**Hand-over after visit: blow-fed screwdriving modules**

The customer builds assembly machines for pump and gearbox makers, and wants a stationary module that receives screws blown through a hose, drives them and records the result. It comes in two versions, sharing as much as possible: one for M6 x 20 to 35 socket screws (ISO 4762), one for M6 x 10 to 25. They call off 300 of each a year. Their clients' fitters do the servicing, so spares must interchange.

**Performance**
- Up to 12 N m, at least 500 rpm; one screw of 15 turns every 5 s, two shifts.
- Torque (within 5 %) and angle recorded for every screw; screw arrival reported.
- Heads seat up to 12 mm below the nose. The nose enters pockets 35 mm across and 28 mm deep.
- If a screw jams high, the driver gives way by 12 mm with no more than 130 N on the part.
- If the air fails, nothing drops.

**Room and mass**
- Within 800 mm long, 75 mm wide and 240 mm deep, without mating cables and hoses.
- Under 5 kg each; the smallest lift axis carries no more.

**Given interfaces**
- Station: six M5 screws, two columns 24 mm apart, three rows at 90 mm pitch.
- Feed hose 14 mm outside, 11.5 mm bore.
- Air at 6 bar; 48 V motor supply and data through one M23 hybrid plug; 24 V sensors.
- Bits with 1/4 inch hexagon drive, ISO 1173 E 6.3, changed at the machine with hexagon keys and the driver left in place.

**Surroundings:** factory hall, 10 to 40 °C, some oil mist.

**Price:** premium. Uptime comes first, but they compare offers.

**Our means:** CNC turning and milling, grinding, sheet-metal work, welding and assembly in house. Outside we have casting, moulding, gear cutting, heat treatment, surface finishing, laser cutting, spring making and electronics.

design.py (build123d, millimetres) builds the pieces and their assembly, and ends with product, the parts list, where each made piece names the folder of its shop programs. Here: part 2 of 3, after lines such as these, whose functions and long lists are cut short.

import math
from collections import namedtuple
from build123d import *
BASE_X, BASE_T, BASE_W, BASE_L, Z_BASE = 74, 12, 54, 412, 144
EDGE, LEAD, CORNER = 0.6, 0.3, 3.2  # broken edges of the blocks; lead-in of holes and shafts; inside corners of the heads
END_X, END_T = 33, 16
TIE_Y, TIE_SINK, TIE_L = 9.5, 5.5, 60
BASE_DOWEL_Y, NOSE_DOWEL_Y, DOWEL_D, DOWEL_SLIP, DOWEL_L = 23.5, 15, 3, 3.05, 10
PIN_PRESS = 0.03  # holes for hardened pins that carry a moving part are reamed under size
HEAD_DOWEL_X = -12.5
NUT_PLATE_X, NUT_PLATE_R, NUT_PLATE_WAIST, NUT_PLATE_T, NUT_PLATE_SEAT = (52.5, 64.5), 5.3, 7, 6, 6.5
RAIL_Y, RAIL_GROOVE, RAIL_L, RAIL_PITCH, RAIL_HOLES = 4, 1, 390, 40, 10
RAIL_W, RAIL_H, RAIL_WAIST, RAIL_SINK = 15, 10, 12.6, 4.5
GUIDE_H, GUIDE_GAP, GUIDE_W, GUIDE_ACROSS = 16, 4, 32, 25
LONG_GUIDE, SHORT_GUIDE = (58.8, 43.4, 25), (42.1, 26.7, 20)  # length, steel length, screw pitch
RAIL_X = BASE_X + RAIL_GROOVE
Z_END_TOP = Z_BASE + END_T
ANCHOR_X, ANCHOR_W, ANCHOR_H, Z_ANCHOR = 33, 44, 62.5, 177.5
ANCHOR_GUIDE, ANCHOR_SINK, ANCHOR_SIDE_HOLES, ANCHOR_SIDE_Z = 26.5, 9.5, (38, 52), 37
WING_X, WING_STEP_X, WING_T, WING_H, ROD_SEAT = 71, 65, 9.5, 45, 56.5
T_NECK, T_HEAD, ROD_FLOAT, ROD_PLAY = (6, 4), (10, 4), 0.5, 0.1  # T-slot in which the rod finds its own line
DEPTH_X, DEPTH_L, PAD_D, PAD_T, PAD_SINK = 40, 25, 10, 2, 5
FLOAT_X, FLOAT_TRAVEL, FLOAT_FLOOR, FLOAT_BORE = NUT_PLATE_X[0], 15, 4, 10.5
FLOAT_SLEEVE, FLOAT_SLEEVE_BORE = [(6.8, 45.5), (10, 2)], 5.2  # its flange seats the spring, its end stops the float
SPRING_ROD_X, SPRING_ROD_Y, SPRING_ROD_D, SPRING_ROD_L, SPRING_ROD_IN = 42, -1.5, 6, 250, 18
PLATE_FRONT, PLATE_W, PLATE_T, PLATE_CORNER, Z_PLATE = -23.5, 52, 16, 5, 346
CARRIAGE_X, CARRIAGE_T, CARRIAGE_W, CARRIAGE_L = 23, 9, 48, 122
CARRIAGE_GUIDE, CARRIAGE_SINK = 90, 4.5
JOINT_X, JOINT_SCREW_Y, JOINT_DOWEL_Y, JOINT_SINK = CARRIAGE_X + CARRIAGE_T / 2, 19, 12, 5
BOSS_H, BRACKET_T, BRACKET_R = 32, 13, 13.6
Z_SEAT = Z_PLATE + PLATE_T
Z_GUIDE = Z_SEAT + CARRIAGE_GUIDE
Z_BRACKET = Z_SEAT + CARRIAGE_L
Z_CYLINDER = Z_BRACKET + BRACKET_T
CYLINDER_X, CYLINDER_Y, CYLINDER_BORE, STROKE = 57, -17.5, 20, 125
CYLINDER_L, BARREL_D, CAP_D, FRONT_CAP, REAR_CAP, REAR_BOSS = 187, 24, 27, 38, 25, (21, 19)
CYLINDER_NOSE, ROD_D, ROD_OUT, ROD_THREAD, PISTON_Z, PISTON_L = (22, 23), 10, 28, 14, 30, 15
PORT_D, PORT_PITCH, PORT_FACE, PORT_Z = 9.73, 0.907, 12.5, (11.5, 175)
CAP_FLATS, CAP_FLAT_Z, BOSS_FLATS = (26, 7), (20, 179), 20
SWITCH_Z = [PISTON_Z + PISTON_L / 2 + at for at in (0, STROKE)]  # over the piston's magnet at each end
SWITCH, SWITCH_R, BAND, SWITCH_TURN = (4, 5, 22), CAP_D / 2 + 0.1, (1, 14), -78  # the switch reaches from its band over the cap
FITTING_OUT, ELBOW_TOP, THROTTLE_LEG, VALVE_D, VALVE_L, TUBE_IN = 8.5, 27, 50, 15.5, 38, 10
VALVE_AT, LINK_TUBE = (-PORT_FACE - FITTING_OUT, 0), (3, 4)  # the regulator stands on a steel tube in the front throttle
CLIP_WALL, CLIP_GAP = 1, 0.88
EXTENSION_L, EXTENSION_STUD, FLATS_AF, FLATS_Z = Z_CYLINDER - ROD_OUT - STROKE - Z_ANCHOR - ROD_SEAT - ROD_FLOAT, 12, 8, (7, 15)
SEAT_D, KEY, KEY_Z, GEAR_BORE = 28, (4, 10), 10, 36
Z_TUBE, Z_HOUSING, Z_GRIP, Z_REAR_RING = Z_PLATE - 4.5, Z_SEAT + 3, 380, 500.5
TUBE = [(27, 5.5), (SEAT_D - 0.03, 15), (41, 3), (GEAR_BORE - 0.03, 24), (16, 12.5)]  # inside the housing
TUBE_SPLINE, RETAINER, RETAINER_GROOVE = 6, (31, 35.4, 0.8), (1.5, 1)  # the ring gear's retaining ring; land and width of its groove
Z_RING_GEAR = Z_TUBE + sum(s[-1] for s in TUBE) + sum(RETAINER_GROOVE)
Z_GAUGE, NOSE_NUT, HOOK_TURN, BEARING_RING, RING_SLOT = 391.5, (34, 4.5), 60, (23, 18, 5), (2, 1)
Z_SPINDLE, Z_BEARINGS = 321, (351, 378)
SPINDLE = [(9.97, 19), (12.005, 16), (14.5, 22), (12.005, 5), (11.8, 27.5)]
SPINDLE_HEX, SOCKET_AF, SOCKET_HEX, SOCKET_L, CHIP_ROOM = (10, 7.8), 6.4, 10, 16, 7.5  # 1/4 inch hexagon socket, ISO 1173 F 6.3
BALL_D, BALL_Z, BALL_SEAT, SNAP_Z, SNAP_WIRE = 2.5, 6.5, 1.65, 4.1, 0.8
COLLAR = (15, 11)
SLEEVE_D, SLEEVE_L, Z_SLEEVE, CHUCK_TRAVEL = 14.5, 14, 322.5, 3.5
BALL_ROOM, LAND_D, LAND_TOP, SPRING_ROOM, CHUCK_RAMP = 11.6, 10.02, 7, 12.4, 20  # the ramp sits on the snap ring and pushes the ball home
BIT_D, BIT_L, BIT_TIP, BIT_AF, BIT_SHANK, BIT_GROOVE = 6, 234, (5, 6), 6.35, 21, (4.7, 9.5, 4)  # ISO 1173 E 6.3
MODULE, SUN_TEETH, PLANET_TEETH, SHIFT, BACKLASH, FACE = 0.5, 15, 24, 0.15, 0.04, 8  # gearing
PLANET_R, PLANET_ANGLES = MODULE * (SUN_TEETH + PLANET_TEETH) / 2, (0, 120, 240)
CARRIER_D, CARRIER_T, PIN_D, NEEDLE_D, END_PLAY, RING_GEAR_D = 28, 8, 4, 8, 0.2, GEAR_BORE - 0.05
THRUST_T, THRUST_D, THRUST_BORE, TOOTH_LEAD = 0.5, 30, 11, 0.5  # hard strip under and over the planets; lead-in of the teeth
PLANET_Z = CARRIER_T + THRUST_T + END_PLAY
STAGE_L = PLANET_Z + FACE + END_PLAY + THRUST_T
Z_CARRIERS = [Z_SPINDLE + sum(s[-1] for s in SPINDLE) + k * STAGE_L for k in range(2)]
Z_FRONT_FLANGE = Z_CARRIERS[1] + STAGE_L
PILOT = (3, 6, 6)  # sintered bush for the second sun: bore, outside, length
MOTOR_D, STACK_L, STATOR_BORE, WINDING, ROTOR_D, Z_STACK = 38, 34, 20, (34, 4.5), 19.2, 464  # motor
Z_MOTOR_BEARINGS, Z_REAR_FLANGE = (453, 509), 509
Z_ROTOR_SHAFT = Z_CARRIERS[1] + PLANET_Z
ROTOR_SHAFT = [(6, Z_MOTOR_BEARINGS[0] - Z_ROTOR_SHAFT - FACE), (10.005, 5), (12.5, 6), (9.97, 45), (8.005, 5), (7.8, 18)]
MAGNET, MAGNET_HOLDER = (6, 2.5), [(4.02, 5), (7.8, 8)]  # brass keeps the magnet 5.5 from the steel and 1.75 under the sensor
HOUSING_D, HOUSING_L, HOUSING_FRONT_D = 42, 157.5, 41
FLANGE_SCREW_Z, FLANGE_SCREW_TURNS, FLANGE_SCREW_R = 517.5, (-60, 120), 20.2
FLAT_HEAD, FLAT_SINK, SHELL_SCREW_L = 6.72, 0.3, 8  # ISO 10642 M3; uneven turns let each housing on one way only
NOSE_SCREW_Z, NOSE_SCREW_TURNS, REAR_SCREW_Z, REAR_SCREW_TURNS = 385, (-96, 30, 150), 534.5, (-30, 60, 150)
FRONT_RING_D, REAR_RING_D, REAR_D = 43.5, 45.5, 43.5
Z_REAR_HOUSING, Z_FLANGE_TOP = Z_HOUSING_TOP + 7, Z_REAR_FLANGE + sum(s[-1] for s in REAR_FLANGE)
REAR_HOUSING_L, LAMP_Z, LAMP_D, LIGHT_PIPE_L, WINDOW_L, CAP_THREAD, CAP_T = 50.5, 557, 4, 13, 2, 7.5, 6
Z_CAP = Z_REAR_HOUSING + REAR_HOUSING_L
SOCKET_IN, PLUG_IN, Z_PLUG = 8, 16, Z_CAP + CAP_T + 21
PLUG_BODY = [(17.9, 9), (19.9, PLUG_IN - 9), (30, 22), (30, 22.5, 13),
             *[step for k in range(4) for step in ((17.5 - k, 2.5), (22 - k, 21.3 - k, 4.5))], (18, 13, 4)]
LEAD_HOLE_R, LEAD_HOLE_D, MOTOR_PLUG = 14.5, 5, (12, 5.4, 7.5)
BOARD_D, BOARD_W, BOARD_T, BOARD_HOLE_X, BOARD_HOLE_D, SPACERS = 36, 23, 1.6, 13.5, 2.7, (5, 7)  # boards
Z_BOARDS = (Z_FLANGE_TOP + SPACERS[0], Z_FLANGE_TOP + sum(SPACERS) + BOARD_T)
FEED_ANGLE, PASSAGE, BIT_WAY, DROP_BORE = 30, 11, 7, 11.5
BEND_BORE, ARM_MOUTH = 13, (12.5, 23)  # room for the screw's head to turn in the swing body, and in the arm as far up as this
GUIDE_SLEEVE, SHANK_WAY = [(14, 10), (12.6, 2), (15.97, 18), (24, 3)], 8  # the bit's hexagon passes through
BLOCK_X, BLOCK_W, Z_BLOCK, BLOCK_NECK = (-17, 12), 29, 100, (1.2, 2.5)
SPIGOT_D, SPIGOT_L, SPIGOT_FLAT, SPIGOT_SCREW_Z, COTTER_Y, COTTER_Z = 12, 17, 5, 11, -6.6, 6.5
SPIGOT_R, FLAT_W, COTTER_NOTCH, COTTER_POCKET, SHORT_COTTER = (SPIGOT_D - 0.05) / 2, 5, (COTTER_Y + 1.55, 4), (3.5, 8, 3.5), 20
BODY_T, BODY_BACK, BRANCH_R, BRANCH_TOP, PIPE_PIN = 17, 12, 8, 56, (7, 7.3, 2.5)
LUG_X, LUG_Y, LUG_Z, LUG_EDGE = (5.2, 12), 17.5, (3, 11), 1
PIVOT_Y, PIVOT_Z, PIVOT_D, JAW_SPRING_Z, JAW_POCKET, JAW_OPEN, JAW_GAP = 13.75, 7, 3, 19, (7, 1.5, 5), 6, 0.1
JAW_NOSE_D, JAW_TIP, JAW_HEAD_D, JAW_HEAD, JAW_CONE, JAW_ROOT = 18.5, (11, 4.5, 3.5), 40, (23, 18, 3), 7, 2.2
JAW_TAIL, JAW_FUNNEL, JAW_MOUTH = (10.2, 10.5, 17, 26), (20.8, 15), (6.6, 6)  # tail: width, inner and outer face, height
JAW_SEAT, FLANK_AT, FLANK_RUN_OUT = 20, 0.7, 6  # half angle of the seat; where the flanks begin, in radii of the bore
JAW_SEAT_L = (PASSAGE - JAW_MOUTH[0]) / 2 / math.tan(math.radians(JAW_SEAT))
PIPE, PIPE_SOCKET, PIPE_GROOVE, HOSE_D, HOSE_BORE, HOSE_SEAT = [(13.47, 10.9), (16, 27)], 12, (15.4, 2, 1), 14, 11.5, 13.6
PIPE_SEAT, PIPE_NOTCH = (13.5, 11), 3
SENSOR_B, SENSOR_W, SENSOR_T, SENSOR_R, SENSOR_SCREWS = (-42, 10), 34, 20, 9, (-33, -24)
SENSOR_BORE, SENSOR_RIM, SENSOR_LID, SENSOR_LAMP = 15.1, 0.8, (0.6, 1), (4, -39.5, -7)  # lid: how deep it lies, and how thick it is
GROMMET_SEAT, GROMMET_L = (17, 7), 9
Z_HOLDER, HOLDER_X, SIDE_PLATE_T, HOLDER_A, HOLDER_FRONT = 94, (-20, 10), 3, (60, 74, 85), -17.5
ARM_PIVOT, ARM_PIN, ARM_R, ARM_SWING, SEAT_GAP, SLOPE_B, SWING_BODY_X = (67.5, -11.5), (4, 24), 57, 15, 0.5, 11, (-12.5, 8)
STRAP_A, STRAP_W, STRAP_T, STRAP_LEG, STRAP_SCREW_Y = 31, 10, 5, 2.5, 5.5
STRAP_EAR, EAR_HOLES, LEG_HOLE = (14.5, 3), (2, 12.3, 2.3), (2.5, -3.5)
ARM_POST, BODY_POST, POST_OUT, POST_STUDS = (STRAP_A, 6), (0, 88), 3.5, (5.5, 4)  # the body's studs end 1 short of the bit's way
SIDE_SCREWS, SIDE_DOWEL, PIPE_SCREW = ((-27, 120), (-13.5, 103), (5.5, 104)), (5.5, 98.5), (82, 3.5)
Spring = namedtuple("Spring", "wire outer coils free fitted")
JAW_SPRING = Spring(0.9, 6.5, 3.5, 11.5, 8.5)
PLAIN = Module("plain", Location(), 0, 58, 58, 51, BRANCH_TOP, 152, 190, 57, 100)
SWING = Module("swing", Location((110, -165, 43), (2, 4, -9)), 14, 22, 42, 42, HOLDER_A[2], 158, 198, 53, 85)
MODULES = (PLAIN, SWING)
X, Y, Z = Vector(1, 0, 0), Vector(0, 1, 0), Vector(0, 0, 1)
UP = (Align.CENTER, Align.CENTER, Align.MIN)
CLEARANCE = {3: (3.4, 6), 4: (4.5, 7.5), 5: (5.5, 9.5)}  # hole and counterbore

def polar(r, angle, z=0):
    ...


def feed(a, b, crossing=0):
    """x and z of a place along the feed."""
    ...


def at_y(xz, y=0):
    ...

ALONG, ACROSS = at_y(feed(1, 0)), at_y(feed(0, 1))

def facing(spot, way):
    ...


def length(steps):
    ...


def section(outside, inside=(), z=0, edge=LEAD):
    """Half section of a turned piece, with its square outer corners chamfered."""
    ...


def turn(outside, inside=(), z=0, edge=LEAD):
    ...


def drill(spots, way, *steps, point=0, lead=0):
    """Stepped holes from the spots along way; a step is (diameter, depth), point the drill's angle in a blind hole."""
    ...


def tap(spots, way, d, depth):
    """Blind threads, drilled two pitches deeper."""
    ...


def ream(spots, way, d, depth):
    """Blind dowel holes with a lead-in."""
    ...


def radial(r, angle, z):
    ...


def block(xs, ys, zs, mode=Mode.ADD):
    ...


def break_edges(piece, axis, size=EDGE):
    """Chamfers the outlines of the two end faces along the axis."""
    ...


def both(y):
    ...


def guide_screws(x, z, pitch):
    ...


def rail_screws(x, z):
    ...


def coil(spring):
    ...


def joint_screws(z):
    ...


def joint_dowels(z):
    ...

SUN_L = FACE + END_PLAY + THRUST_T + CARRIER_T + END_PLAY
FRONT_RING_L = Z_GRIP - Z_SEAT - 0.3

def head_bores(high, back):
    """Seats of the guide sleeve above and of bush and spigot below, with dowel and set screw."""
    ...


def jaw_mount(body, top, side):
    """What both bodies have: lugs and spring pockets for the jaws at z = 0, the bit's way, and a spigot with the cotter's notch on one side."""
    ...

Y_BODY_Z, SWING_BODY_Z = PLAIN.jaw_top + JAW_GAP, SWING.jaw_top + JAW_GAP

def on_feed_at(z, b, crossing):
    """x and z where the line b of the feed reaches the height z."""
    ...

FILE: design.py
def jaw_section(long):
    tip, tip_l, taper = JAW_TIP
    outside = [(tip, tip_l), (tip + 1, JAW_NOSE_D, taper), (JAW_NOSE_D, long - tip_l - taper - JAW_CONE - JAW_HEAD[2]),
               (JAW_NOSE_D, JAW_HEAD_D, JAW_CONE), (JAW_HEAD_D, JAW_HEAD[2] + JAW_TAIL[3])]
    inside = [JAW_MOUTH, (JAW_MOUTH[0], PASSAGE, JAW_SEAT_L), (PASSAGE, long - JAW_MOUTH[1] - JAW_SEAT_L - JAW_FUNNEL[1]), (PASSAGE, *JAW_FUNNEL),
              (JAW_FUNNEL[0], JAW_TAIL[3])]
    return outside, inside


def flank_path(long, side):
    """Where a 45 degree flank leaves mouth and seat for the split. The screw's head rides on the four flanks, which part the jaws and keep it upright."""
    knee = JAW_MOUTH[1] - long
    places = ((JAW_MOUTH[0], -long - 1), (JAW_MOUTH[0], knee), (PASSAGE, knee + JAW_SEAT_L), (JAW_MOUTH[0], knee + JAW_SEAT_L + FLANK_RUN_OUT))
    return [Vector(side * FLANK_AT * d / 2, FLANK_AT * d / 2, z) for d, z in places]


def vee(path, deep):
    """A right-angled groove, open to -y, with its root on the path."""
    for start, end in zip(path, path[1:]):
        run = end - start
        heading, spread = math.atan2(run.Z, run.X), math.acos(-run.Y / math.hypot(run.X, run.Z))
        rim = [start + Vector(math.cos(heading + a), -1, math.sin(heading + a)) * deep for a in both(spread)]
        extrude(Face(Wire.make_polygon([start, *rim])), run.length, dir=run, mode=Mode.SUBTRACT)
    with Locations(facing(path[-2] - Y * deep, Y)):
        Cone(deep, 0, deep, align=UP, mode=Mode.SUBTRACT)


def jaw(long):
    """Half a funnel with its tail on +y."""
    wide, inner, outer, high = JAW_TAIL
    with BuildPart() as half:
        turn(*jaw_section(long), z=-long)
        with Locations((0, 0.02, 0)):
            Box(JAW_HEAD[0], JAW_HEAD[1], 2 * long, align=(Align.CENTER, Align.MIN, Align.MAX), mode=Mode.INTERSECT)
        for side in both(1):
            vee(flank_path(long, side), PASSAGE / 2)
        with BuildSketch(Plane.XZ.offset(-inner)):
            with Locations((0, high - wide / 2)):
                Circle(wide / 2)
                Rectangle(wide, high - wide / 2, align=(Align.CENTER, Align.MAX))
        extrude(amount=inner - outer)
        fillet([e for e in half.edges().filter_by(Axis.Y) if abs(e.center().Z) < 0.01 and math.isclose(abs(e.center().X), wide / 2)], JAW_ROOT)
        drill([(-wide, PIVOT_Y, PIVOT_Z)], X, (PIVOT_D + 0.1, 2 * wide))
        drill([(0, inner, JAW_SPRING_Z)], Y, (JAW_POCKET[0], JAW_POCKET[2]))
    return half.part


def make_long_jaw():
    return jaw(PLAIN.jaw_length)


def make_short_jaw():
    return jaw(SWING.jaw_length)


def make_jaw_spring():
    return coil(JAW_SPRING)


HOLDER_CROSSING, HOLDER_Y = SWING.crossing - Z_HOLDER, (SIDE_PLATE_T - BLOCK_W / 2, BLOCK_W / 2)


def holder_outline(high):
    (front, back), (low, under, over), c = HOLDER_X, HOLDER_A, HOLDER_CROSSING
    at_front = lambda a: feed(a, (front - feed(a, 0)[0]) / ACROSS.X, c)
    corners = [(back - 7, 0), (back, 4), (back, high), (front, high), at_front(over), feed(over, HOLDER_FRONT, c),
               feed(low, HOLDER_FRONT, c), feed(low, -2, c), feed(under, -2, c), at_front(under), (front, 9), (front + 5, 0)]
    with BuildSketch(Plane.XZ) as outline:
        Polygon(*corners, align=None)
        fillet([v for v in outline.vertices() if any(math.dist((v.X, v.Y), corners[k]) < 0.01 for k in (4, 8, 9))], CORNER)
    return outline.sketch


def side_spots(places, y, z):
    return [Vector(x, y, high - z) for x, high in places]


def make_arm_holder():
    high, c = Z_BASE - Z_HOLDER, HOLDER_CROSSING
    with BuildPart() as holder:
        extrude(holder_outline(high).moved(Pos(0, HOLDER_Y[0], 0)), HOLDER_Y[1] - HOLDER_Y[0], dir=Y)
        with BuildSketch(Plane(at_y(feed(HOLDER_A[1], 0, c)), ACROSS, ALONG)):  # fork for the arm
            with Locations((HOLDER_FRONT / 2, 0)):
                Rectangle(-HOLDER_FRONT + 6, BODY_T + 0.2)
        extrude(amount=HOLDER_A[0] - HOLDER_A[1] - 1, mode=Mode.SUBTRACT)
        head_bores(high, HOLDER_X[1])
        drill([(HOLDER_X[1], -COTTER_Y, COTTER_Z)], -X, (CLEARANCE[3][0], HOLDER_X[1] + 4))  # cotter screw
        tap([(HOLDER_X[1], -COTTER_Y, COTTER_Z)], -X, 3, SHORT_COTTER + 1)
        drill([at_y(feed(HOLDER_A[2], 0, c))], -ALONG, PIPE_SEAT, lead=LEAD)
        drill([at_y(feed(PIPE_SCREW[0], HOLDER_FRONT, c), y) for y in both(PIPE_SCREW[1])], ACROSS, (3, -HOLDER_FRONT))
        drill([at_y(feed(*ARM_PIVOT, c), HOLDER_Y[0])], Y, (ARM_PIN[0] - PIN_PRESS, BLOCK_W))
        tap(side_spots(SIDE_SCREWS[:1], HOLDER_Y[0], Z_HOLDER), Y, 4, 6)
        tap(side_spots(SIDE_SCREWS[1:], HOLDER_Y[0], Z_HOLDER), Y, 3, 4)
        ream(side_spots([SIDE_DOWEL], HOLDER_Y[0], Z_HOLDER), Y, 2, 3)
    return holder.part


def make_side_plate():
    with BuildPart() as plate:
        extrude(holder_outline(Z_BASE - Z_HOLDER - BLOCK_NECK[1]), SIDE_PLATE_T, dir=Y)
        drill([at_y(feed(*ARM_PIVOT, HOLDER_CROSSING))], Y, (7.5, SIDE_PLATE_T))
        for places, d in ((SIDE_SCREWS[:1], 4.5), (SIDE_SCREWS[1:], 3.4), ([SIDE_DOWEL], 2.1)):
            drill(side_spots(places, 0, Z_HOLDER), Y, (d, SIDE_PLATE_T))
    return plate.part


def make_swing_body():
    top, c, half = Z_HOLDER - SWING_BODY_Z, SWING.crossing - SWING_BODY_Z, BODY_T / 2
    front, back = SWING_BODY_X
    with BuildPart() as body:
        with BuildSketch(Plane.XZ) as side:
            Polygon((front, 0), (back, 0), (back, top), on_feed_at(top, SLOPE_B, c), feed(0, SLOPE_B, c), (front, c), align=None)
            with BuildSketch(Plane.XZ, mode=Mode.PRIVATE) as sweep:  # room for the arm's mouth, about its pivot
                with Locations(feed(*ARM_PIVOT, c)):
                    Circle(ARM_R + SEAT_GAP)
                Polygon(feed(0, SLOPE_B, c), feed(HOLDER_A[2], SLOPE_B, c), feed(HOLDER_A[2], -ARM_R, c), feed(0, -ARM_R, c), align=None,
                        mode=Mode.INTERSECT)
            Polygon((front, 0), (back, 0), (back, top / 2 + 5), (front, top / 2 + 5), align=None)
            add(sweep.sketch_local, mode=Mode.SUBTRACT)
            fillet(side.vertices().sort_by_distance((*feed(14, SLOPE_B, c), 0))[0], CORNER)
        extrude(amount=half, both=True)
        jaw_mount(body, top, 1)
        drill([at_y(feed(HOLDER_A[0] / 3, 0, c))], -ALONG, (BEND_BORE, HOLDER_A[0] / 3), point=140)
        drill([(0, 0, 0)], Z, (DROP_BORE, c + 6), point=140)
        drill(side_spots([BODY_POST], -half, SWING_BODY_Z), Y, (3, BODY_T))
    return body.part


def make_swing_arm():
    """Built along z about its bore, x across the feed; z = 0 is its top face."""
    half, pivot = BODY_T / 2, (ARM_PIVOT[1], ARM_PIVOT[0] - HOLDER_A[1])
    heel, swing = -4.5, math.radians(ARM_SWING)
    stop = pivot[1] + (-pivot[1] + heel * math.sin(swing)) / math.cos(swing)  # the heel meets the holder at full swing
    with BuildPart() as arm:
        with BuildSketch(Plane.XZ) as side:
            Polygon((half, 0), (pivot[0], 0), (pivot[0] + heel, stop), (pivot[0] + heel, pivot[1] - 3), (-half, pivot[1] - 9), (-half, -HOLDER_A[1]),
                    (half, -HOLDER_A[1]), align=None)
            fillet(side.vertices().sort_by_distance((-half, pivot[1] - 9, 0))[0], 5.5)
            with Locations(pivot):
                Circle(ARM_R, mode=Mode.INTERSECT)
        extrude(amount=half, both=True)
        break_edges(arm, Axis.Y)
        drill([(0, 0, 0)], -Z, (PASSAGE, HOLDER_A[1]), lead=EDGE)
        drill([(0, 0, -HOLDER_A[1])], Z, ARM_MOUTH)
        drill([at_y(pivot, -half)], Y, (ARM_PIN[0] + 0.1, BODY_T))
        tap([(-half, y, STRAP_A - HOLDER_A[1]) for y in both(STRAP_SCREW_Y)], X, 2.5, 3.8)
        for way in both(1):
            tap([(ARM_POST[1], way * half, STRAP_A - HOLDER_A[1])], Y * -way, 3, 3.5)
    return arm.part


def make_arm_strap():
    half = BODY_T / 2
    with BuildPart() as strap:
        with BuildSketch() as plan:
            with Locations((-STRAP_T / 2, 0)):
                Rectangle(BODY_T + STRAP_T, BODY_T + 2 * STRAP_LEG)
            with Locations((-half - STRAP_T, 0)):
                Rectangle(STRAP_EAR[1], 2 * STRAP_EAR[0], align=(Align.MIN, Align.CENTER))
            chamfer(plan.vertices().group_by(Axis.X)[0], EDGE)
            with Locations((half, 0)):
                Rectangle(2 * BODY_T, BODY_T + 0.1, mode=Mode.SUBTRACT)
        extrude(amount=STRAP_W / 2, both=True)
        drill([(-half - STRAP_T, y, 0) for y in both(STRAP_SCREW_Y)], X, (2.9, STRAP_T + 2))
        drill([(-half - STRAP_T, y, z) for y in both(EAR_HOLES[1]) for z in both(EAR_HOLES[2])], X, (EAR_HOLES[0], STRAP_EAR[1]))
        for d, b in ((3.4, ARM_POST[1]), LEG_HOLE):
            drill([(b, -BODY_T, 0)], Y, (d, 2 * BODY_T))
    return strap.part


ARM_SPRING_ENDS = [(at_y(feed(*ARM_POST, SWING.crossing), y), at_y(BODY_POST, y)) for y in both(BODY_T / 2 + STRAP_LEG + POST_OUT)]
ARM_SPRING = Spring(0.5, 5.5, 14, 14, round((ARM_SPRING_ENDS[0][0] - ARM_SPRING_ENDS[0][1]).length - 2, 1))


def make_arm_spring():
    return coil(ARM_SPRING)


# ---- Bought parts
def key_socket(af, top, deep):
    extrude(Face(Wire.make_polygon([polar(af / math.sqrt(3), 60 * k, top - deep) for k in range(6)])), deep, dir=Z, mode=Mode.SUBTRACT)


def make_cap_screw(d, long):
    head, key = {2.5: (4.5, 2), 3: (5.5, 2.5), 4: (7, 3), 5: (8.5, 4)}[d]
    with BuildPart() as screw:
        turn([(0.76 * d, d, 0.12 * d), (d, long - 0.12 * d), (head, 0.9 * d), (head, 0.9 * head, 0.1 * d)], z=-long, edge=0)
        key_socket(key, d, 0.55 * d)
    return screw.part


def make_button_screw(d, long):
    head, high, key = {2.5: (4.7, 1.4, 1.5), 3: (5.7, 1.65, 2), 4: (7.6, 2.2, 2.5)}[d]
    with BuildPart() as screw:
        turn([(0.76 * d, d, 0.12 * d), (d, long - 0.12 * d), (head, 0.15 * high), (head, 0.85 * head, 0.35 * high),
              (0.85 * head, 0.5 * head, 0.5 * high)], z=-long, edge=0)
        key_socket(key, high, 0.6 * high)
    return screw.part


def make_flat_screw():
    cone = (FLAT_HEAD - 3) / 2
    with BuildPart() as screw:
        turn([(2.4, 3, 0.3), (3, SHELL_SCREW_L - cone - 0.3), (3, FLAT_HEAD, cone)], z=-SHELL_SCREW_L, edge=0)
        key_socket(2, 0, 1.3)
    return screw.part


def make_set_screw(d, long):
    with BuildPart() as screw:
        turn([(0.76 * d, d, 0.12 * d), (d, long - 0.12 * d)], z=-long, edge=0)
        key_socket(d / 2, 0, 0.45 * d)
    return screw.part


def hexagon(af, z, high, turned=0):
    extrude(Face(Wire.make_polygon([polar(af / math.sqrt(3), turned + 60 * k, z) for k in range(6)])), high, dir=Z)


def make_hex_bolt(d, long):
    with BuildPart() as bolt:
        hexagon(8, 0, 3.5)
        turn([(0.76 * d, d, 0.12 * d), (d, long - 0.12 * d)], z=-long, edge=0)
    return bolt.part


def make_nut(d, af, high):
    with BuildPart() as nut:
        hexagon(af, 0, high, 30)
        revolve(section([(af, 1.2 * af, 0.06 * af), (1.2 * af, high - 0.12 * af), (1.2 * af, af, 0.06 * af)], [(d, high)], edge=0), Axis.Z,
                mode=Mode.INTERSECT)
    return nut.part


def make_ring(bore, outside, high, edge=0.0):
    """Washers, bushes, bearing rings, hose; with no bore, pins and discs."""
    with BuildPart() as ring:
        turn([(outside, high)], [(bore, high)] if bore else (), edge=edge)
    return ring.part


def make_inner_ring(bore, outside, wide):
    return make_ring(bore, bore + 0.32 * (outside - bore), wide)


def make_outer_ring(bore, outside, wide):
    return make_ring(bore + 0.38 * (outside - bore), outside, wide, LEAD)


def make_ball():
    with BuildPart() as ball:
        Sphere(BALL_D / 2)
    return ball.part


def make_snap_ring():
    with BuildPart() as ring:
        Torus(5, SNAP_WIRE / 2, major_angle=336, rotation=(0, 0, 12))
    return ring.part


def make_gear_retainer():
    bore, outside, thick = RETAINER
    with BuildPart() as ring:
        revolve(section([(outside, thick)], [(bore, thick)], edge=0), Axis.Z, 345)
    return ring.part


def make_wave_washer():
    """Presses on the rear bearing's outer ring, which slides in the flange"""
    wave = lambda r: Edge.make_spline([polar(r, 10 * k, 0.35 + 0.45 * math.cos(math.radians(30 * k))) for k in range(36)], periodic=True)
    with BuildPart() as washer:
        extrude(Face.make_surface_from_curves(wave(6.4), wave(7.8)), 0.2, dir=Z)
    return washer.part


def make_key():
    with BuildPart() as key:
        with BuildSketch():
            SlotOverall(KEY[1], KEY[0])
        extrude(amount=KEY[0])
    return key.part


def make_stop_pad():
    with BuildPart() as pad:
        turn([(8.4, PAD_D, PAD_T)], z=-PAD_T)
    return pad.part


def rail_section(play):
    w, n, h = RAIL_W / 2 + play, RAIL_WAIST / 2 + play, RAIL_H
    side = [(w, -play), (w, 0.45 * h), (n, 0.58 * h), (n, 0.68 * h), (w, 0.8 * h), (w, 0.95 * h + play), (w - 0.05 * h, h + play)]
    return Face(Wire.make_polygon([(0, y, z) for y, z in side] + [(0, -y, z) for y, z in side[::-1]]))


def make_rail():
    with BuildPart() as rail:
        extrude(rail_section(0), RAIL_L / 2, both=True)
        with Locations((0, 0, RAIL_H)):
            with GridLocations(RAIL_PITCH, 1, RAIL_HOLES, 1):
                CounterBoreHole(1.75, 3, RAIL_SINK)
    return rail.part


def make_guide_block(long, steel, pitch):
    with BuildPart() as guide:
        block(both(steel / 2), both(GUIDE_W / 2), (GUIDE_GAP, GUIDE_H))
        chamfer(guide.edges().filter_by(Axis.X).group_by(Axis.Z)[-1], LEAD)
        block(both(long / 2), both(GUIDE_W / 2 - 0.5), (GUIDE_GAP, GUIDE_H - 0.6))  # end caps and seals
        extrude(rail_section(0.15), long, both=True, mode=Mode.SUBTRACT)
        drill([(x, y, GUIDE_H) for x in both(pitch / 2) for y in both(GUIDE_ACROSS / 2)], -Z, (3, 4))
    return guide.part


def make_cylinder_barrel():
    chamber = STROKE + PISTON_L
    with BuildPart() as barrel:
        turn([CYLINDER_NOSE, (CAP_D, FRONT_CAP), (BARREL_D, CYLINDER_L - FRONT_CAP - REAR_CAP), (CAP_D, REAR_CAP), (REAR_BOSS[0] - 2, 3),
              (REAR_BOSS[0], REAR_BOSS[1] - 3)], z=-CYLINDER_NOSE[1], edge=1)
        for side in both(1):  # spanner flats
            for z in CAP_FLAT_Z:
                block(both(CAP_D), (side * CAP_FLATS[0] / 2, side * CAP_D), [z + dz for dz in both(CAP_FLATS[1] / 2)], Mode.SUBTRACT)
            block(both(CAP_D), (side * BOSS_FLATS / 2, side * CAP_D), (CYLINDER_L + 3, CYLINDER_L + REAR_BOSS[1]), Mode.SUBTRACT)
        drill([(0, 0, -CYLINDER_NOSE[1])], Z, (16, 2), (ROD_D + 0.1, CYLINDER_NOSE[1] + PISTON_Z))
        drill([(0, 0, PISTON_Z)], Z, (CYLINDER_BORE, chamber), (8, PORT_Z[1] - PISTON_Z + 3))
        drill([(0, 0, PISTON_Z)], -Z, (ROD_D + 3, PISTON_Z - PORT_Z[0] + 3))
        drill([(-CAP_D / 2, 0, z) for z in PORT_Z], X, (15, CAP_D / 2 - PORT_FACE), (PORT_D, CAP_D / 2 - PORT_FACE + 5), (4, CAP_D / 2))
    return barrel.part


def make_piston_rod():
    with BuildPart() as rod:
        turn([(ROD_D, ROD_OUT + STROKE + PISTON_Z), (CYLINDER_BORE - 0.1, PISTON_L)], z=-ROD_OUT - STROKE, edge=0.5)
        tap([(0, 0, -ROD_OUT - STROKE)], Z, 6, ROD_THREAD)
    return rod.part


def peg(spot, way, *steps):
    """A stepped round stub of a fitting."""
    add(revolve(section(steps, edge=0.8), Axis.Z, mode=Mode.PRIVATE).moved(facing(spot, way)))


def make_cylinder_switch():
    """z = 0 is where it senses."""
    high, wide, long = SWITCH
    with BuildPart() as switch:
        block((-SWITCH_R - high, -SWITCH_R), both(wide / 2), both(long / 2))
    return switch.part


def make_switch_band():
    (high, wide, _), (low, top) = SWITCH, BAND
    with BuildPart() as band:
        turn([(CAP_D, top - low)], [(BARREL_D, top - low)], low, 0.5)
        block((-SWITCH_R - high + 1, -BARREL_D / 2 - 0.5), both(wide / 2 + CLIP_WALL), (low + 1, top - 1))  # jaws for the switch
        block((-2 * SWITCH_R, -SWITCH_R), both(wide / 2), BAND, Mode.SUBTRACT)
        peg((BARREL_D / 2 + 0.2, 0, (low + top) / 2), X, (11, 6.5))  # the band's screw
        drill([(BARREL_D / 2 + 6.7, 0, (low + top) / 2)], -X, (6.5, 4.5))
    return band.part


def make_front_throttle():
    with BuildPart() as throttle:
        peg((5, 0, 0), -X, (PORT_D, 5), (12.5, 5))
        peg((-FITTING_OUT, 0, -10), Z, (9, 14, 3), (14, ELBOW_TOP - 4), (15, 11))
        peg((-FITTING_OUT, 0, -3), -X, (9, 9), (10, 5))
        drill([(5, 0, 0)], -X, (3, 6 + FITTING_OUT))
        drill([(-FITTING_OUT - 14, 0, -3)], X, (4, 9))  # the needle's screw lies at the bottom of this socket
        drill([(-FITTING_OUT, 0, ELBOW_TOP)], -Z, (LINK_TUBE[1], TUBE_IN), (3, ELBOW_TOP + 4))
    return throttle.part


def make_rear_throttle():
    with BuildPart() as throttle:
        peg((5, 0, 0), -X, (PORT_D, 5), (14, 12), (15, 7))
        peg((-FITTING_OUT, 0, -THROTTLE_LEG), Z, (9.5, 14), (12.5, THROTTLE_LEG - 14))
        peg((-FITTING_OUT, 0, -23), -X, (12, 10), (11, 9))
        drill([(5, 0, 0)], -X, (3, 6 + FITTING_OUT))
        drill([(-FITTING_OUT, 0, -THROTTLE_LEG)], Z, (4, 10))  # pilot socket
        drill([(-FITTING_OUT, 0, -24)], Z, (3, 25))
        drill([(-FITTING_OUT - 19, 0, -23)], X, (6, 10), (2.5, 19))
    return throttle.part


def make_regulator():
    x, y = VALVE_AT
    with BuildPart() as valve:
        peg((x, y, 0), Z, (11, 5), (VALVE_D, 20))
        add(Solid.extrude(Face(Wire.make_polygon([Vector(x, y, 25) + polar(8.8, 60 * k + 15) for k in range(6)])), Z * (VALVE_L - 25)))
        peg((x, y, 10), -X, (15, 8), (12, 5))
        peg((x, y, 27), -X, (9, 10), (12, 4), (8, 1))
        drill([(x, y, VALVE_L)], -Z, (6, 10))
        drill([(x, y, 0)], Z, (LINK_TUBE[1], TUBE_IN))
        drill([(x, y, 0)], Z, (2.5, VALVE_L))
    return valve.part


def make_regulator_clip():
    """Two open rings back to back"""
    with BuildPart() as clip:
        with BuildSketch():
            for centre, d, gap in (((0, 0), BARREL_D, -70), (VALVE_AT, VALVE_D, 180)):
                with Locations(Location(centre, gap)):
                    Circle(d / 2 + CLIP_WALL)
                    Circle(d / 2, mode=Mode.SUBTRACT)
                    Rectangle(d, CLIP_GAP * d, align=(Align.MIN, Align.CENTER), mode=Mode.SUBTRACT)
        extrude(amount=6)
    return clip.part


def sensor_outline(inset):
    with BuildSketch() as outline:
        with Locations((sum(SENSOR_B) / 2, 0)):
            Rectangle(SENSOR_B[1] - SENSOR_B[0] - 2 * inset, SENSOR_W - 2 * inset)
        fillet(outline.vertices().group_by(Axis.X)[-1], SENSOR_R - inset)
    return outline.sketch


def make_ring_sensor():
    under = Pos(0, 0, -SENSOR_T / 2)
    with BuildPart() as sensor:
        extrude(sensor_outline(0), SENSOR_T / 2, both=True)
        chamfer(sensor.edges().filter_by(Axis.Y).group_by(Axis.X)[0].sort_by(Axis.Z)[-1], 3)
        peg((*SENSOR_LAMP[1:], SENSOR_T / 2 - 3), Z, (SENSOR_LAMP[0], 3.5))
        extrude(sensor_outline(SENSOR_RIM).moved(under), sum(SENSOR_LID), mode=Mode.SUBTRACT)
        drill([under.position], Z, GROMMET_SEAT, (SENSOR_BORE, SENSOR_T))
        drill([(SENSOR_B[0], 0, -1)], X, (12, 3))
        drill([(b, -SENSOR_W / 2, 3) for b in SENSOR_SCREWS], Y, (7.5, 1), (4, SENSOR_W))
    return sensor.part


def make_sensor_lid():
    with BuildPart() as lid:
        extrude(sensor_outline(SENSOR_RIM), SENSOR_LID[1])
        drill([(0, 0, 0)], Z, GROMMET_SEAT)
    return lid.part


def make_sensor_plug():
    with BuildPart() as plug:
        turn([(12, 16)], edge=0.5)
        drill([(0, 0, 16)], -Z, (9.5, 8))
        with Locations(*[polar(2.5, 45 + 90 * k, 8) for k in range(4)]):
            Cylinder(0.5, 6, align=UP)
    return plug.part


def make_sensor_eyelet():
    with BuildPart() as eyelet:
        turn([(7.5, 1), (4, SENSOR_W - 1)], [(2.2, SENSOR_W)], edge=0)
    return eyelet.part


def make_stator():
    d, over = WINDING
    with BuildPart() as stator:
        turn([(d, over), (MOTOR_D - 0.04, STACK_L), (d, over)], [(STATOR_BORE + 2, over), (STATOR_BORE, STACK_L), (STATOR_BORE + 2, over)], z=-over)
    return stator.part

def make_gauge():
    with BuildPart() as gauge:
        revolve(section([(TUBE[-1][0] + 0.4, 8)], [(TUBE[-1][0], 8)], edge=0), Axis.Z, 60)
    return gauge.part


def make_board_spacer(high):
    with BuildPart() as spacer:
        hexagon(5, 0, high)
        turn([(2.5, 5)], z=-5, edge=0)
        drill([(0, 0, high)], -Z, (2.5, 4))
    return spacer.part


def make_light_pipe():
    """Its mirror end stands over the lamp; its crush ribs are drawn as a plain oversize"""
    with BuildPart() as pipe:
        turn([(LAMP_D + 0.08, LIGHT_PIPE_L)], z=-LIGHT_PIPE_L, edge=0)
        split(bisect_by=Plane((0, 0, LAMP_D / 2 - LIGHT_PIPE_L), z_dir=Z - X))
    return pipe.part


def make_motor_connector():
    """Either half; the two cut corners are its key"""
    long, wide, high = MOTOR_PLUG
    with BuildPart() as half:
        with BuildSketch() as plan:
            Rectangle(long, wide)
            chamfer(plan.vertices().group_by(Axis.Y)[0], 1.5)
        extrude(amount=high)
    return half.part


def make_socket():
    with BuildPart() as socket:
        turn([(20, SOCKET_IN), (26, 2), (23, 12)], z=-SOCKET_IN)
        drill([(0, 0, 14)], -Z, (18, 10))
    return socket.part


def make_plug_coupling():
    with BuildPart() as coupling:
        turn([(30.5, 19)], [(23, 12), (20, 7)], edge=0.8)
        with PolarLocations(15.7, 20):
            Cylinder(1.3, 19, align=UP, mode=Mode.SUBTRACT)
    return coupling.part


def make_plug_body():
    with BuildPart() as plug:
        turn(PLUG_BODY, z=-PLUG_IN, edge=0.5)
    return plug.part


def make_spring_post(out, stud):
    """out: how far the middle of its groove stands out."""
    with BuildPart() as post:
        turn([(3, stud), (6, out - 1.5), (2, 3), (6, 1.5)], z=-stud)
    return post.part


# ---- Where everything sits in a module
Head = namedtuple("Head", "holder body jaw hose float_screw link_tube")
LINK_START = PORT_Z[0] + ELBOW_TOP - TUBE_IN


def head_of(m):
    """The names of the pieces in which the modules differ."""
    if m is PLAIN:
        return Head("Head block", "Y body", "Long jaw", "Long feed tube", "Float screw", "Long link tube")
    return Head("Arm holder", "Swing body", "Short jaw", "Short feed tube", "Short float screw", "Short link tube")


def fitted(m):
    """(piece, body, place in the module) for each copy."""
    rows = []

    def put(body, z, **pieces):
        for name, places in pieces.items():
            rows.extend((name.replace("_", " "), body, Pos(0, 0, z) * p) for p in (places if isinstance(places, list) else [places]))

    up, heads = lambda z, x=0, y=0: Pos(x, y, z), lambda spots, way: [facing(s, way) for s in spots]
    on_rail = lambda z: Plane((RAIL_X, RAIL_Y, z), Z, -X).location
    middle = Z_BASE + END_T / 2
    put("frame", 0, Base=up(Z_BASE), End_block=up(Z_BASE), Nose_bracket=up(Z_BASE), Nut_plate=up(Z_BASE + NUT_PLATE_SEAT - NUT_PLATE_T),
        Rail=on_rail(Z_END_TOP + RAIL_L / 2), Rail_screw=heads(rail_screws(RAIL_X - RAIL_H + RAIL_SINK, Z_END_TOP), -X),
        Tie_screw=heads([(BASE_X + BASE_T - TIE_SINK, y, middle) for y in both(TIE_Y)], X),
        Frame_dowel=heads([(x - DOWEL_L / 2, y, middle) for x, far in ((BASE_X, BASE_DOWEL_Y), (END_X, NOSE_DOWEL_Y)) for y in both(far)], X),
        Stop_pad=facing((DEPTH_X, 0, Z_END_TOP - PAD_SINK), -Z), Float_nut=up(Z_END_TOP, FLOAT_X),
        Head_dowel=up(Z_BASE - DOWEL_L / 2, HEAD_DOWEL_X), Guide_sleeve=up(Z_END_TOP - length(GUIDE_SLEEVE[:-1])))
    sleeve = up(Z_ANCHOR + FLOAT_FLOOR + FLOAT_TRAVEL, FLOAT_X)
    put("frame", -m.drop, Float_sleeve=sleeve, **{head_of(m).float_screw: sleeve * up(length(FLOAT_SLEEVE))})
    put("anchor", 0, Depth_screw=facing((DEPTH_X, 0, Z_END_TOP - PAD_SINK + PAD_T + 3.5), -Z))
    rod_top = Z_ANCHOR + ANCHOR_H
    put("anchor", -m.drop, Anchor_block=up(Z_ANCHOR), Long_guide_block=on_rail(Z_ANCHOR + ANCHOR_GUIDE),
        Anchor_screw=heads(guide_screws(ANCHOR_X + ANCHOR_SINK, Z_ANCHOR + ANCHOR_GUIDE, LONG_GUIDE[2]), -X), Depth_nut=up(Z_ANCHOR - 2.5, DEPTH_X),
        Rod_extension=up(Z_ANCHOR + ROD_SEAT + ROD_FLOAT, CYLINDER_X, CYLINDER_Y), Piston_rod=up(Z_CYLINDER, CYLINDER_X, CYLINDER_Y),
        Spring_rod=up(rod_top - SPRING_ROD_IN, SPRING_ROD_X, SPRING_ROD_Y), Long_spring=up(rod_top, SPRING_ROD_X, SPRING_ROD_Y),
        Rod_set_screw=facing((SPRING_ROD_X - SPRING_ROD_D / 2 - 4, SPRING_ROD_Y, rod_top - SPRING_ROD_IN + 4), -X),
        Float_spring=up(Z_ANCHOR + FLOAT_FLOOR, FLOAT_X))

    cylinder = up(Z_CYLINDER, CYLINDER_X, CYLINDER_Y)
    switches = [cylinder * up(z) * Rot(0, 0, SWITCH_TURN) * Rot(over, 0, 0) for z, over in zip(SWITCH_Z, (0, 180))]
    put("carriage", -m.drop, Carriage_plate=up(Z_SEAT), Short_guide_block=on_rail(Z_GUIDE), Driver_plate=up(Z_PLATE),
        Cylinder_bracket=up(Z_BRACKET),
        Carriage_screw=heads(guide_screws(CARRIAGE_X + CARRIAGE_SINK, Z_GUIDE, SHORT_GUIDE[2]), -X),
        Rod_bush=up(Z_GUIDE - BOSS_H / 2 + 8, SPRING_ROD_X, SPRING_ROD_Y),
        Plate_screw=heads(joint_screws(Z_PLATE + JOINT_SINK), -Z) + heads(joint_screws(Z_CYLINDER - JOINT_SINK), Z),
        Plate_dowel=heads(joint_dowels(Z_SEAT - DOWEL_L / 2) + joint_dowels(Z_BRACKET - DOWEL_L / 2), Z),
        Cylinder_barrel=cylinder, Cylinder_nut=cylinder * up(-BRACKET_T - 10), Switch_band=switches, Cylinder_switch=switches,
        Front_throttle=cylinder * up(PORT_Z[0], -PORT_FACE), Rear_throttle=cylinder * up(PORT_Z[1], -PORT_FACE), Regulator=cylinder * up(m.regulator),
        Regulator_clip=cylinder * up(m.regulator + 18), **{head_of(m).link_tube: cylinder * up(LINK_START, *VALVE_AT)})

    boards = lambda z: [up(z, x) for x in both(BOARD_HOLE_X)]
    put("carriage", -m.drop, Torque_tube=up(Z_TUBE), Nose_nut=up(Z_TUBE), Bearing_ring=up(Z_BEARINGS[0] - BEARING_RING[2]),
        Nose_key=Plane((SEAT_D / 2 - KEY[0] / 2, 0, Z_PLATE + KEY_Z), Z, X).location, Spindle_bearing_outer=[up(z) for z in Z_BEARINGS],
        Strain_gauge=[up(Z_GAUGE) * Rot(0, 0, a) for a in (60, 240)], Driver_housing=up(Z_HOUSING), Grip=up(Z_GRIP),
        Front_ring=up(Z_GRIP - FRONT_RING_L), Rear_ring=up(Z_REAR_RING), Bearing_spacer=up(Z_BEARINGS[1] - SPINDLE[2][1]),
        Housing_screw=[radial(d / 2 - FLAT_SINK, a, z) for d, turns, z in ((HOUSING_D, NOSE_SCREW_TURNS, NOSE_SCREW_Z),
                                                                           (REAR_D, REAR_SCREW_TURNS, REAR_SCREW_Z)) for a in turns],
        Motor_socket=up(Z_FLANGE_TOP, 0, -LEAD_HOLE_R), Motor_plug=up(Z_FLANGE_TOP + MOTOR_PLUG[2], 0, -LEAD_HOLE_R),
        Lamp_window=radial(REAR_D / 2 - 0.4 - WINDOW_L, 180, LAMP_Z),
        Gear_retainer=up(Z_RING_GEAR - RETAINER_GROOVE[1]), Ring_gear=up(Z_RING_GEAR - RETAINER_GROOVE[1] + RETAINER[2]),
        Front_flange=up(Z_FRONT_FLANGE), Front_bearing_outer=up(Z_MOTOR_BEARINGS[0]), Motor_stator=up(Z_STACK),
        Rear_bearing_outer=up(Z_MOTOR_BEARINGS[1]), Wave_washer=up(Z_MOTOR_BEARINGS[1] + 5), Rear_flange=up(Z_REAR_FLANGE),
        Flange_screw=[radial(FLANGE_SCREW_R, a, FLANGE_SCREW_Z) for a in FLANGE_SCREW_TURNS],
        Short_spacer=boards(Z_FLANGE_TOP), Encoder_board=up(Z_BOARDS[0]), Long_spacer=boards(Z_BOARDS[0] + BOARD_T), Amplifier_board=up(Z_BOARDS[1]),
        Board_screw=boards(Z_BOARDS[1] + BOARD_T), Rear_housing=up(Z_REAR_HOUSING), Rear_cap=up(Z_CAP), Driver_socket=up(Z_CAP + CAP_T),
        Light_pipe=Plane((0, 0.4 - REAR_D / 2, LAMP_Z), Z, -Y).location, Plug_coupling=up(Z_CAP + CAP_T + 2), Plug_body=up(Z_PLUG))
    put("spindle", -m.drop, Spindle=up(Z_SPINDLE), Spindle_bearing_inner=[up(z) for z in Z_BEARINGS], Spindle_collar=up(Z_BEARINGS[0] - COLLAR[1]),
        Chuck_ball=up(Z_SPINDLE + BALL_Z, 0, 5 - BALL_D / 2), Snap_ring=up(Z_SPINDLE + SNAP_Z), Chuck_spring=up(Z_SLEEVE + LAND_TOP),
        Bit=up(Z_SPINDLE + SOCKET_L - BIT_L), Output_carrier=up(Z_CARRIERS[0]), Pilot_bush=up(Z_CARRIERS[0] + SPINDLE_HEX[1] - PILOT[2]))
    put("chuck sleeve", -m.drop, Chuck_sleeve=up(Z_SLEEVE))
    put("first carrier", -m.drop, First_carrier=up(Z_CARRIERS[1]), Second_sun=up(Z_CARRIERS[1] + CARRIER_T - SUN_L))
    for stage, carrier, z in (("output", "spindle", Z_CARRIERS[0]), ("first", "first carrier", Z_CARRIERS[1])):
        put(carrier, -m.drop, Thrust_plate=up(z + CARRIER_T))
        put("carriage", -m.drop, Thrust_washer=up(z + STAGE_L - THRUST_T))
        for k, a in enumerate(PLANET_ANGLES, 1):
            seat = Pos(polar(PLANET_R, a, z + PLANET_Z))
            put(carrier, -m.drop, Planet_pin=Pos(polar(PLANET_R, a, z)))
            put(f"{stage} planet {k}", -m.drop, Planet=seat * Rot(0, 0, a + 180 / PLANET_TEETH), Needle_bearing=seat)
    shaft_end = Z_ROTOR_SHAFT + FACE + length(ROTOR_SHAFT)
    put("rotor", -m.drop, Rotor_shaft=up(Z_ROTOR_SHAFT), Front_bearing_inner=up(Z_MOTOR_BEARINGS[0]), Motor_rotor=up(Z_STACK),
        Rear_bearing_inner=up(Z_MOTOR_BEARINGS[1]), Magnet_holder=up(shaft_end), Encoder_magnet=up(shaft_end + MAGNET_HOLDER[1][1] - MAGNET[1]))

    on_feed = lambda a: Plane(at_y(feed(a, 0, m.crossing)), ACROSS, ALONG).location
    sensor, under = on_feed(m.sensor), Z_BLOCK if m is PLAIN else Z_HOLDER
    put("frame", 0, Guide_bush=up(under + SPIGOT_L))
    put("frame", 0, Feed_pipe=on_feed(m.pipe_seat), Ring_sensor=sensor, Sensor_plug=sensor * facing((SENSOR_B[0] + 3, 0, -1), -X),
        Sensor_eyelet=[sensor * facing((b, -SENSOR_W / 2, 3), Y) for b in SENSOR_SCREWS],
        Sensor_lid=sensor * up(SENSOR_LID[0] - SENSOR_T / 2), Sensor_grommet=sensor * up(GROMMET_SEAT[1] - GROMMET_L - SENSOR_T / 2),
        Spigot_set_screw=facing((SPIGOT_FLAT + 5, 0, under + SPIGOT_SCREW_Z), X),
        Jaw_pin=heads([(-LUG_X[1], y, m.jaw_top + PIVOT_Z) for y in both(PIVOT_Y)], X),
        Jaw_spring=[facing((0, way * (BODY_T / 2 - JAW_POCKET[1]), m.jaw_top + JAW_SPRING_Z), Y * way) for way in (1, -1)])
    put("frame", 0, **{head_of(m).hose: on_feed(hose_start(m))})
    for body, a in (("far jaw", 0), ("near jaw", 180)):
        put(body, m.jaw_top, **{head_of(m).jaw: Rot(0, 0, a)})
    if m is PLAIN:
        put("frame", 0, Head_block=up(Z_BLOCK), Y_body=up(Y_BODY_Z),
            Cotter_screw=facing((BLOCK_X[0] + COTTER_POCKET[2], COTTER_Y, Z_BLOCK + COTTER_Z), -X),
            Pipe_pin=facing(at_y(feed(BRANCH_TOP - PIPE_PIN[0], PIPE_PIN[1], m.crossing), -BODY_T / 2), Y))
    else:
        touch = math.sqrt((PIPE[0][0] / 2) ** 2 - (PIPE_SCREW[1] - 1.14) ** 2)
        put("frame", 0, Arm_holder=up(Z_HOLDER), Swing_body=up(SWING_BODY_Z), Side_plate=up(Z_HOLDER, 0, -BLOCK_W / 2),
            Short_cotter_screw=facing((HOLDER_X[1], -COTTER_Y, Z_HOLDER + COTTER_Z), X),
            Large_side_screw=heads(side_spots(SIDE_SCREWS[:1], -BLOCK_W / 2, 0), -Y),
            Side_screw=heads(side_spots(SIDE_SCREWS[1:], -BLOCK_W / 2, 0), -Y),
            Side_dowel=heads(side_spots([SIDE_DOWEL], -BLOCK_W / 2, 0), Y), Arm_pin=facing(at_y(feed(*ARM_PIVOT, m.crossing), HOLDER_Y[0] + 0.5), Y),
            Pipe_set_screw=heads([at_y(feed(PIPE_SCREW[0], -touch - 10, m.crossing), y) for y in both(PIPE_SCREW[1])], -ACROSS),
            Body_post=[facing(at_y(BODY_POST, way * BODY_T / 2), Y * way) for way in both(1)],
            Arm_spring=[facing(low + (high - low).normalized(), high - low) for low, high in ARM_SPRING_ENDS])
        strap = on_feed(STRAP_A)
        put("arm", 0, Swing_arm=on_feed(HOLDER_A[1]), Arm_strap=strap,
            Strap_screw=[strap * facing((-BODY_T / 2 - STRAP_T, y, 0), -X) for y in both(STRAP_SCREW_Y)],
            Arm_post=[strap * facing((ARM_POST[1], way * (BODY_T / 2 + STRAP_LEG), 0), Y * way) for way in both(1)])
    return rows


def hose_start(m):
    return m.pipe_seat + PIPE[-1][1] - PIPE_SOCKET


Copy = namedtuple("Copy", "module piece name body place")
COPIES = []
for module in MODULES:
    for piece, body, place in fitted(module):
        number = 1 + sum(c.piece == piece for c in COPIES)
        COPIES.append(Copy(module, piece, f"{piece}-{number}", body if body == "frame" else f"{module.name} {body}", module.station * place))


def placed(piece, shape):
    return [c.place * shape for c in COPIES if c.piece == piece]


# ---- The product's tables
def named(m, piece):
    return [c.name for c in COPIES if c.module is m and c.piece == piece]


def one(m, piece):
    return named(m, piece)[0]


def spot(m, *point):
    return list((m.station * Pos(Vector(*point))).position)


def way(m, direction):
    return list(Vector(spot(m, direction)) - m.station.position)


def place_of(name):
    return next(c.place for c in COPIES if c.name == name)


def thread(male, d, pitch, start, end):
    """A thread between two points, or two heights on the piece's axis."""
    return {"male": male, "d": d, "pitch": pitch, **{k: [0, 0, v] if isinstance(v, (int, float)) else list(v)
                                                     for k, v in (("from", start), ("to", end))}}


def made(material, finish, **more):
    return {"material": material, "finish": finish, **more}


def bought(name, material, finish, grams, **more):
    return {"bought": name, "material": material, "finish": finish, "grams": grams, **more}


def standard(name, finish="blackened steel"):
    return {"bought": name, "finish": finish}


def guide_block(kind, load, grams, pitch):
    holes = [thread(False, 3, 0.5, (x, y, GUIDE_H), (x, y, GUIDE_H - 4)) for x in both(pitch / 2) for y in both(GUIDE_ACROSS / 2)]
    return bought(f"profile rail carriage miniature 15, {kind}, {load} kN", "bearing steel", "ground steel", grams, threads=holes)


ALUMINIUM, HARD_ALUMINIUM, ALLOY, CASE_STEEL = "aluminium 6061-T6", "aluminium 7075-T6", "alloy steel 42CrMo4", "case-hardening steel 16MnCr5"
BLACK, BLACK_STEEL, ORANGE = "#1e1e20 anodised aluminium", "blackened steel", "#f25a1a"
CYLINDER = f"round air cylinder {CYLINDER_BORE} x {STROKE}, rod {ROD_D} with M6 socket, 188 N at 6 bar, magnetic piston"
MOTOR = "frameless brushless servo motor 38 x 34, 48 V, 0.2 N m, 0.55 N m peak, 18000 rpm, with NTC 10k"
SENSOR, PLUG = "inductive ring sensor 24 V, M12 plug", "overmoulded hybrid cable plug M23, 4 + 4 poles, 28 A"
HOSE, LINK = f"polyurethane feed hose {HOSE_D} x {HOSE_BORE}", "stainless steel tube 4 x 0.5 for push-in fittings"
PORT = [thread(True, PORT_D, PORT_PITCH, (0, 0, 0), (5, 0, 0))]
BLOCK_THREAD = lambda high: [thread(False, 14, 1, high - 3, high - 15)]
MADE = {
    **{n: made(ALUMINIUM, BLACK) for n in ("Base", "End block", "Nose bracket", "Carriage plate", "Cylinder bracket", "Arm strap")},
    **{n: made("spring steel", "bright steel") for n in ("Long spring", "Float spring", "Chuck spring", "Jaw spring", "Arm spring")},
    **{n: made(ALLOY, BLACK_STEEL) for n in ("Y body", "Swing body", "Swing arm", "Long jaw", "Short jaw", "Feed pipe", "Chuck sleeve")},
    **{n: made(CASE_STEEL, "ground steel") for n in ("Spindle", "Second sun", "Planet", "Rotor shaft")},
    **{n: made(ALLOY, "steel") for n in ("Output carrier", "First carrier", "Ring gear")},
    **{n: made(ALUMINIUM, f"{ORANGE} anodised aluminium") for n in ("Front ring", "Rear ring")},
    **{n: made("FR4", "green") for n in ("Encoder board", "Amplifier board")},
    "Nut plate": made("stainless steel 304", "stainless steel", threads=[thread(False, 5, 0.8, (FLOAT_X, 0, 0), (FLOAT_X, 0, NUT_PLATE_T))]),
    "Anchor block": made(ALUMINIUM, BLACK, threads=[thread(False, 5, 0.8, (DEPTH_X, 0, 0), (DEPTH_X, 0, DEPTH_L - 1))]),
    "Rod extension": made("stainless steel 303", "stainless steel", threads=[thread(True, 6, 1, EXTENSION_L + 2, EXTENSION_L + EXTENSION_STUD)]),
    "Spring rod": made("hardened shaft steel", "ground steel"),
    "Driver plate": made(HARD_ALUMINIUM, BLACK),
    "Torque tube": made("stainless steel 420", "stainless steel", threads=[thread(True, 27, 1, 0, 4), thread(False, 23, 1, 4.5, 7.5)]),
    "Nose nut": made("steel C45", BLACK_STEEL, threads=[thread(False, 27, 1, 0, NOSE_NUT[1])]),
    "Bearing ring": made("stainless steel 303", "stainless steel", threads=[thread(True, 23, 1, 0, BEARING_RING[2] - 1.5)]),
    "Spindle collar": made("stainless steel 303", "stainless steel"),
    "Bit": made("tool steel O1", "polished steel"),
    "Front flange": made(HARD_ALUMINIUM, "grey anodised aluminium"),
    "Rear flange": made(ALUMINIUM, BLACK),
    "Driver housing": made(ALUMINIUM, BLACK),
    "Grip": made("rubber NBR", "#2b2b2d rubber"),
    "Rear housing": made(ALUMINIUM, BLACK, threads=[thread(False, 40, 1, REAR_HOUSING_L - 8.5, REAR_HOUSING_L - 2)]),
    "Rear cap": made(ALUMINIUM, "aluminium", threads=[thread(True, 40, 1, -CAP_THREAD, -2), thread(False, 20, 1, 0, CAP_T)]),
    "Guide sleeve": made("steel C45", BLACK_STEEL, threads=[thread(True, 14, 1, 0, GUIDE_SLEEVE[0][1])]),
    "Guide bush": made("phosphor bronze", "bronze"),
    "Head block": made(HARD_ALUMINIUM, BLACK, threads=BLOCK_THREAD(Z_BASE - Z_BLOCK)),
    "Arm holder": made(HARD_ALUMINIUM, BLACK, threads=BLOCK_THREAD(Z_BASE - Z_HOLDER)),
    "Side plate": made("mild steel S235", BLACK_STEEL),
    **{n: made("stainless steel 303", "stainless steel") for n in ("Float sleeve", "Bearing spacer")},
    **{n: made("spring steel", "bright steel") for n in ("Thrust plate", "Thrust washer")},
    "Magnet holder": made("brass C360", "brass"),
}
BOUGHT = {
    "Rail": bought(f"profile rail miniature 15, {RAIL_L} long", "bearing steel", "ground steel", 413),
    "Long guide block": guide_block("long", 6.37, 92, LONG_GUIDE[2]),
    "Short guide block": guide_block("standard", 4.61, 59, SHORT_GUIDE[2]),
    "Cylinder barrel": bought(CYLINDER, "aluminium", "#ececec paint", 150,
                              threads=[thread(True, 22, 1.5, 0, -CYLINDER_NOSE[1]),
                                       *[thread(False, PORT_D, PORT_PITCH, (-PORT_FACE, 0, z), (5 - PORT_FACE, 0, z)) for z in PORT_Z]]),
    "Piston rod": bought(CYLINDER, "stainless steel", "stainless steel", 118,
                         threads=[thread(False, 6, 1, -ROD_OUT - STROKE, ROD_THREAD - ROD_OUT - STROKE)]),
    "Cylinder nut": bought("cylinder nose nut M22x1.5", "steel", "#ececec paint", 20, threads=[thread(False, 22, 1.5, 0, 10)]),
    "Cylinder switch": bought("magnetic cylinder switch 24 V, with lead", "PBT", "#ececec plastic", 1),
    "Switch band": bought("band clip for a cylinder switch, 24 mm barrel", "PA6", "#ececec plastic", 2.4, flexible=True),
    "Front throttle": bought("meter-out throttle elbow G1/8, 4 mm tube", "PBT and brass", "#ececec plastic", 18, threads=PORT),
    "Rear throttle": bought("meter-out throttle with pilot check valve G1/8, 6 mm tube, 4 mm pilot", "PBT and brass", "#ececec plastic", 22, threads=PORT),
    "Regulator": bought("in-line pressure regulator with indicator and return flow, 6 to 4 mm tube", "PBT and brass", "#c4c4c4 plastic", 24),
    "Regulator clip": bought("double snap clip 24 and 15.5 mm", "PA6", "#ececec plastic", 0.7, flexible=True),
    "Long link tube": bought(LINK, "stainless steel", "stainless steel", 1.7),
    "Short link tube": bought(LINK, "stainless steel", "stainless steel", 1.5),
    "Ring sensor": bought(SENSOR, "PA6", f"{ORANGE} plastic", 53),
    "Sensor lid": bought(SENSOR, "PA6", "#2b2b2d plastic", 1.6),
    "Sensor grommet": bought(f"rubber sleeve {HOSE_SEAT} x 17.4 x {GROMMET_L}", "rubber NBR", "#1e1e20 rubber", 1),
    "Sensor plug": bought(SENSOR, "brass", "nickel", 8),
    "Sensor eyelet": bought(SENSOR, "brass", "nickel", 2),
    "Long feed tube": bought(HOSE, "TPU", "#f2f2f2 plastic", 7.2),
    "Short feed tube": bought(HOSE, "TPU", "#f2f2f2 plastic", 5.9),
    "Motor stator": bought(MOTOR, "laminated silicon steel and copper", "copper", 205),
    "Motor rotor": bought(MOTOR, "neodymium magnets in a steel sleeve", "nickel", 53),
    "Encoder magnet": bought("encoder magnet 6 x 2.5, N35H, magnetised across its diameter", "neodymium", "nickel", 0.53),
    **{n: bought("keyed power connector, 3 poles, 30 A", "PA6 and brass", "yellow plastic", 1.2) for n in ("Motor socket", "Motor plug")},
    "Lamp window": bought("press-in light pipe 4 x 2", "PC", "clear", 0.03),
    "Strain gauge": bought("foil strain gauge, shear pair, 2 x 700 ohm", "polyimide", "#b8742a plastic", 0.05),
    "Driver socket": bought("hybrid panel socket M23, 4 + 4 poles, 28 A", "brass", "nickel", 30,
                            threads=[thread(True, 20, 1, 0, -SOCKET_IN), thread(True, 23, 1, 2, 14)]),
    "Plug coupling": bought(PLUG, "brass", "nickel", 35, threads=[thread(False, 23, 1, 0, 12)]),
    "Light pipe": bought("press-in light pipe 4 x 13 with prism end", "PC", "clear", 0.17),
    "Plug body": bought(PLUG, "TPU", f"{ORANGE} plastic", 45),
    **{f"{n} bearing {ring}": {"bought": f"BEARING {size}"} for n, size in (("Spindle", 6801), ("Front", 6800), ("Rear", 688))
       for ring in ("inner", "outer")},
    "Needle bearing": bought("drawn cup needle bearing HK0408, 4 x 8 x 8", "bearing steel", "bright steel", 1.6),
    "Planet pin": bought("hardened dowel pin 4 m6 x 16, steel, ISO 8734", "hardened steel, 60 HRC", "ground steel", 1.58),
    **{n: bought(f"hardened dowel pin {d} m6 x 24, steel, ISO 8734", "hardened steel, 60 HRC", "ground steel", grams)
       for n, d, grams in (("Jaw pin", PIVOT_D, 1.33), ("Arm pin", ARM_PIN[0], 2.36))},
    "Pilot bush": bought("sintered bronze bush 3 x 6 x 6", "sintered bronze", "bronze", 0.84),
    "Rod bush": bought("wrapped composite bush 6 x 8 x 10", "mild steel strip with sintered bronze and PTFE lining", "tin-plated steel", 1.65),
    "Wave washer": bought("wave spring washer for bearing 625, 15.6 x 12.8 x 0.2, 20 N", "spring steel", "bright steel", 0.1, flexible=True),
    "Snap ring": bought("round wire snap ring DIN 7993 A10, on a shaft 10, wire 0.8", "spring steel", "steel, oiled", 0.12, flexible=True),
    "Gear retainer": bought("earless retaining ring for a shaft 32, 0.8 thick", "spring steel", "steel, oiled", 1.4, flexible=True),
    "Nose key": bought("parallel key DIN6885 A 4 x 4 x 10, steel C45", "steel C45", "bright steel", 1.15),
    **{f"{n} spacer": bought(f"hexagon standoff M2.5 x {high}, male and female", "brass", "brass", high / 8,
                             threads=[thread(True, 2.5, 0.45, 0, -5), thread(False, 2.5, 0.45, high, high - 4)])
       for n, high in zip(("Short", "Long"), SPACERS)},
    **{f"{n} post": bought(f"tension spring post M3 x {stud}, groove at {out}", "stainless steel", "stainless steel", grams,
                           threads=[thread(True, 3, 0.5, 0, -stud)])
       for n, out, stud, grams in (("Arm", POST_OUT, POST_STUDS[0], 1.1), ("Body", STRAP_LEG + POST_OUT, POST_STUDS[1], 1.6))},
    "Chuck ball": {"bought": "BALL 2.5"},
    "Stop pad": {"bought": "FOOT 10x2"},
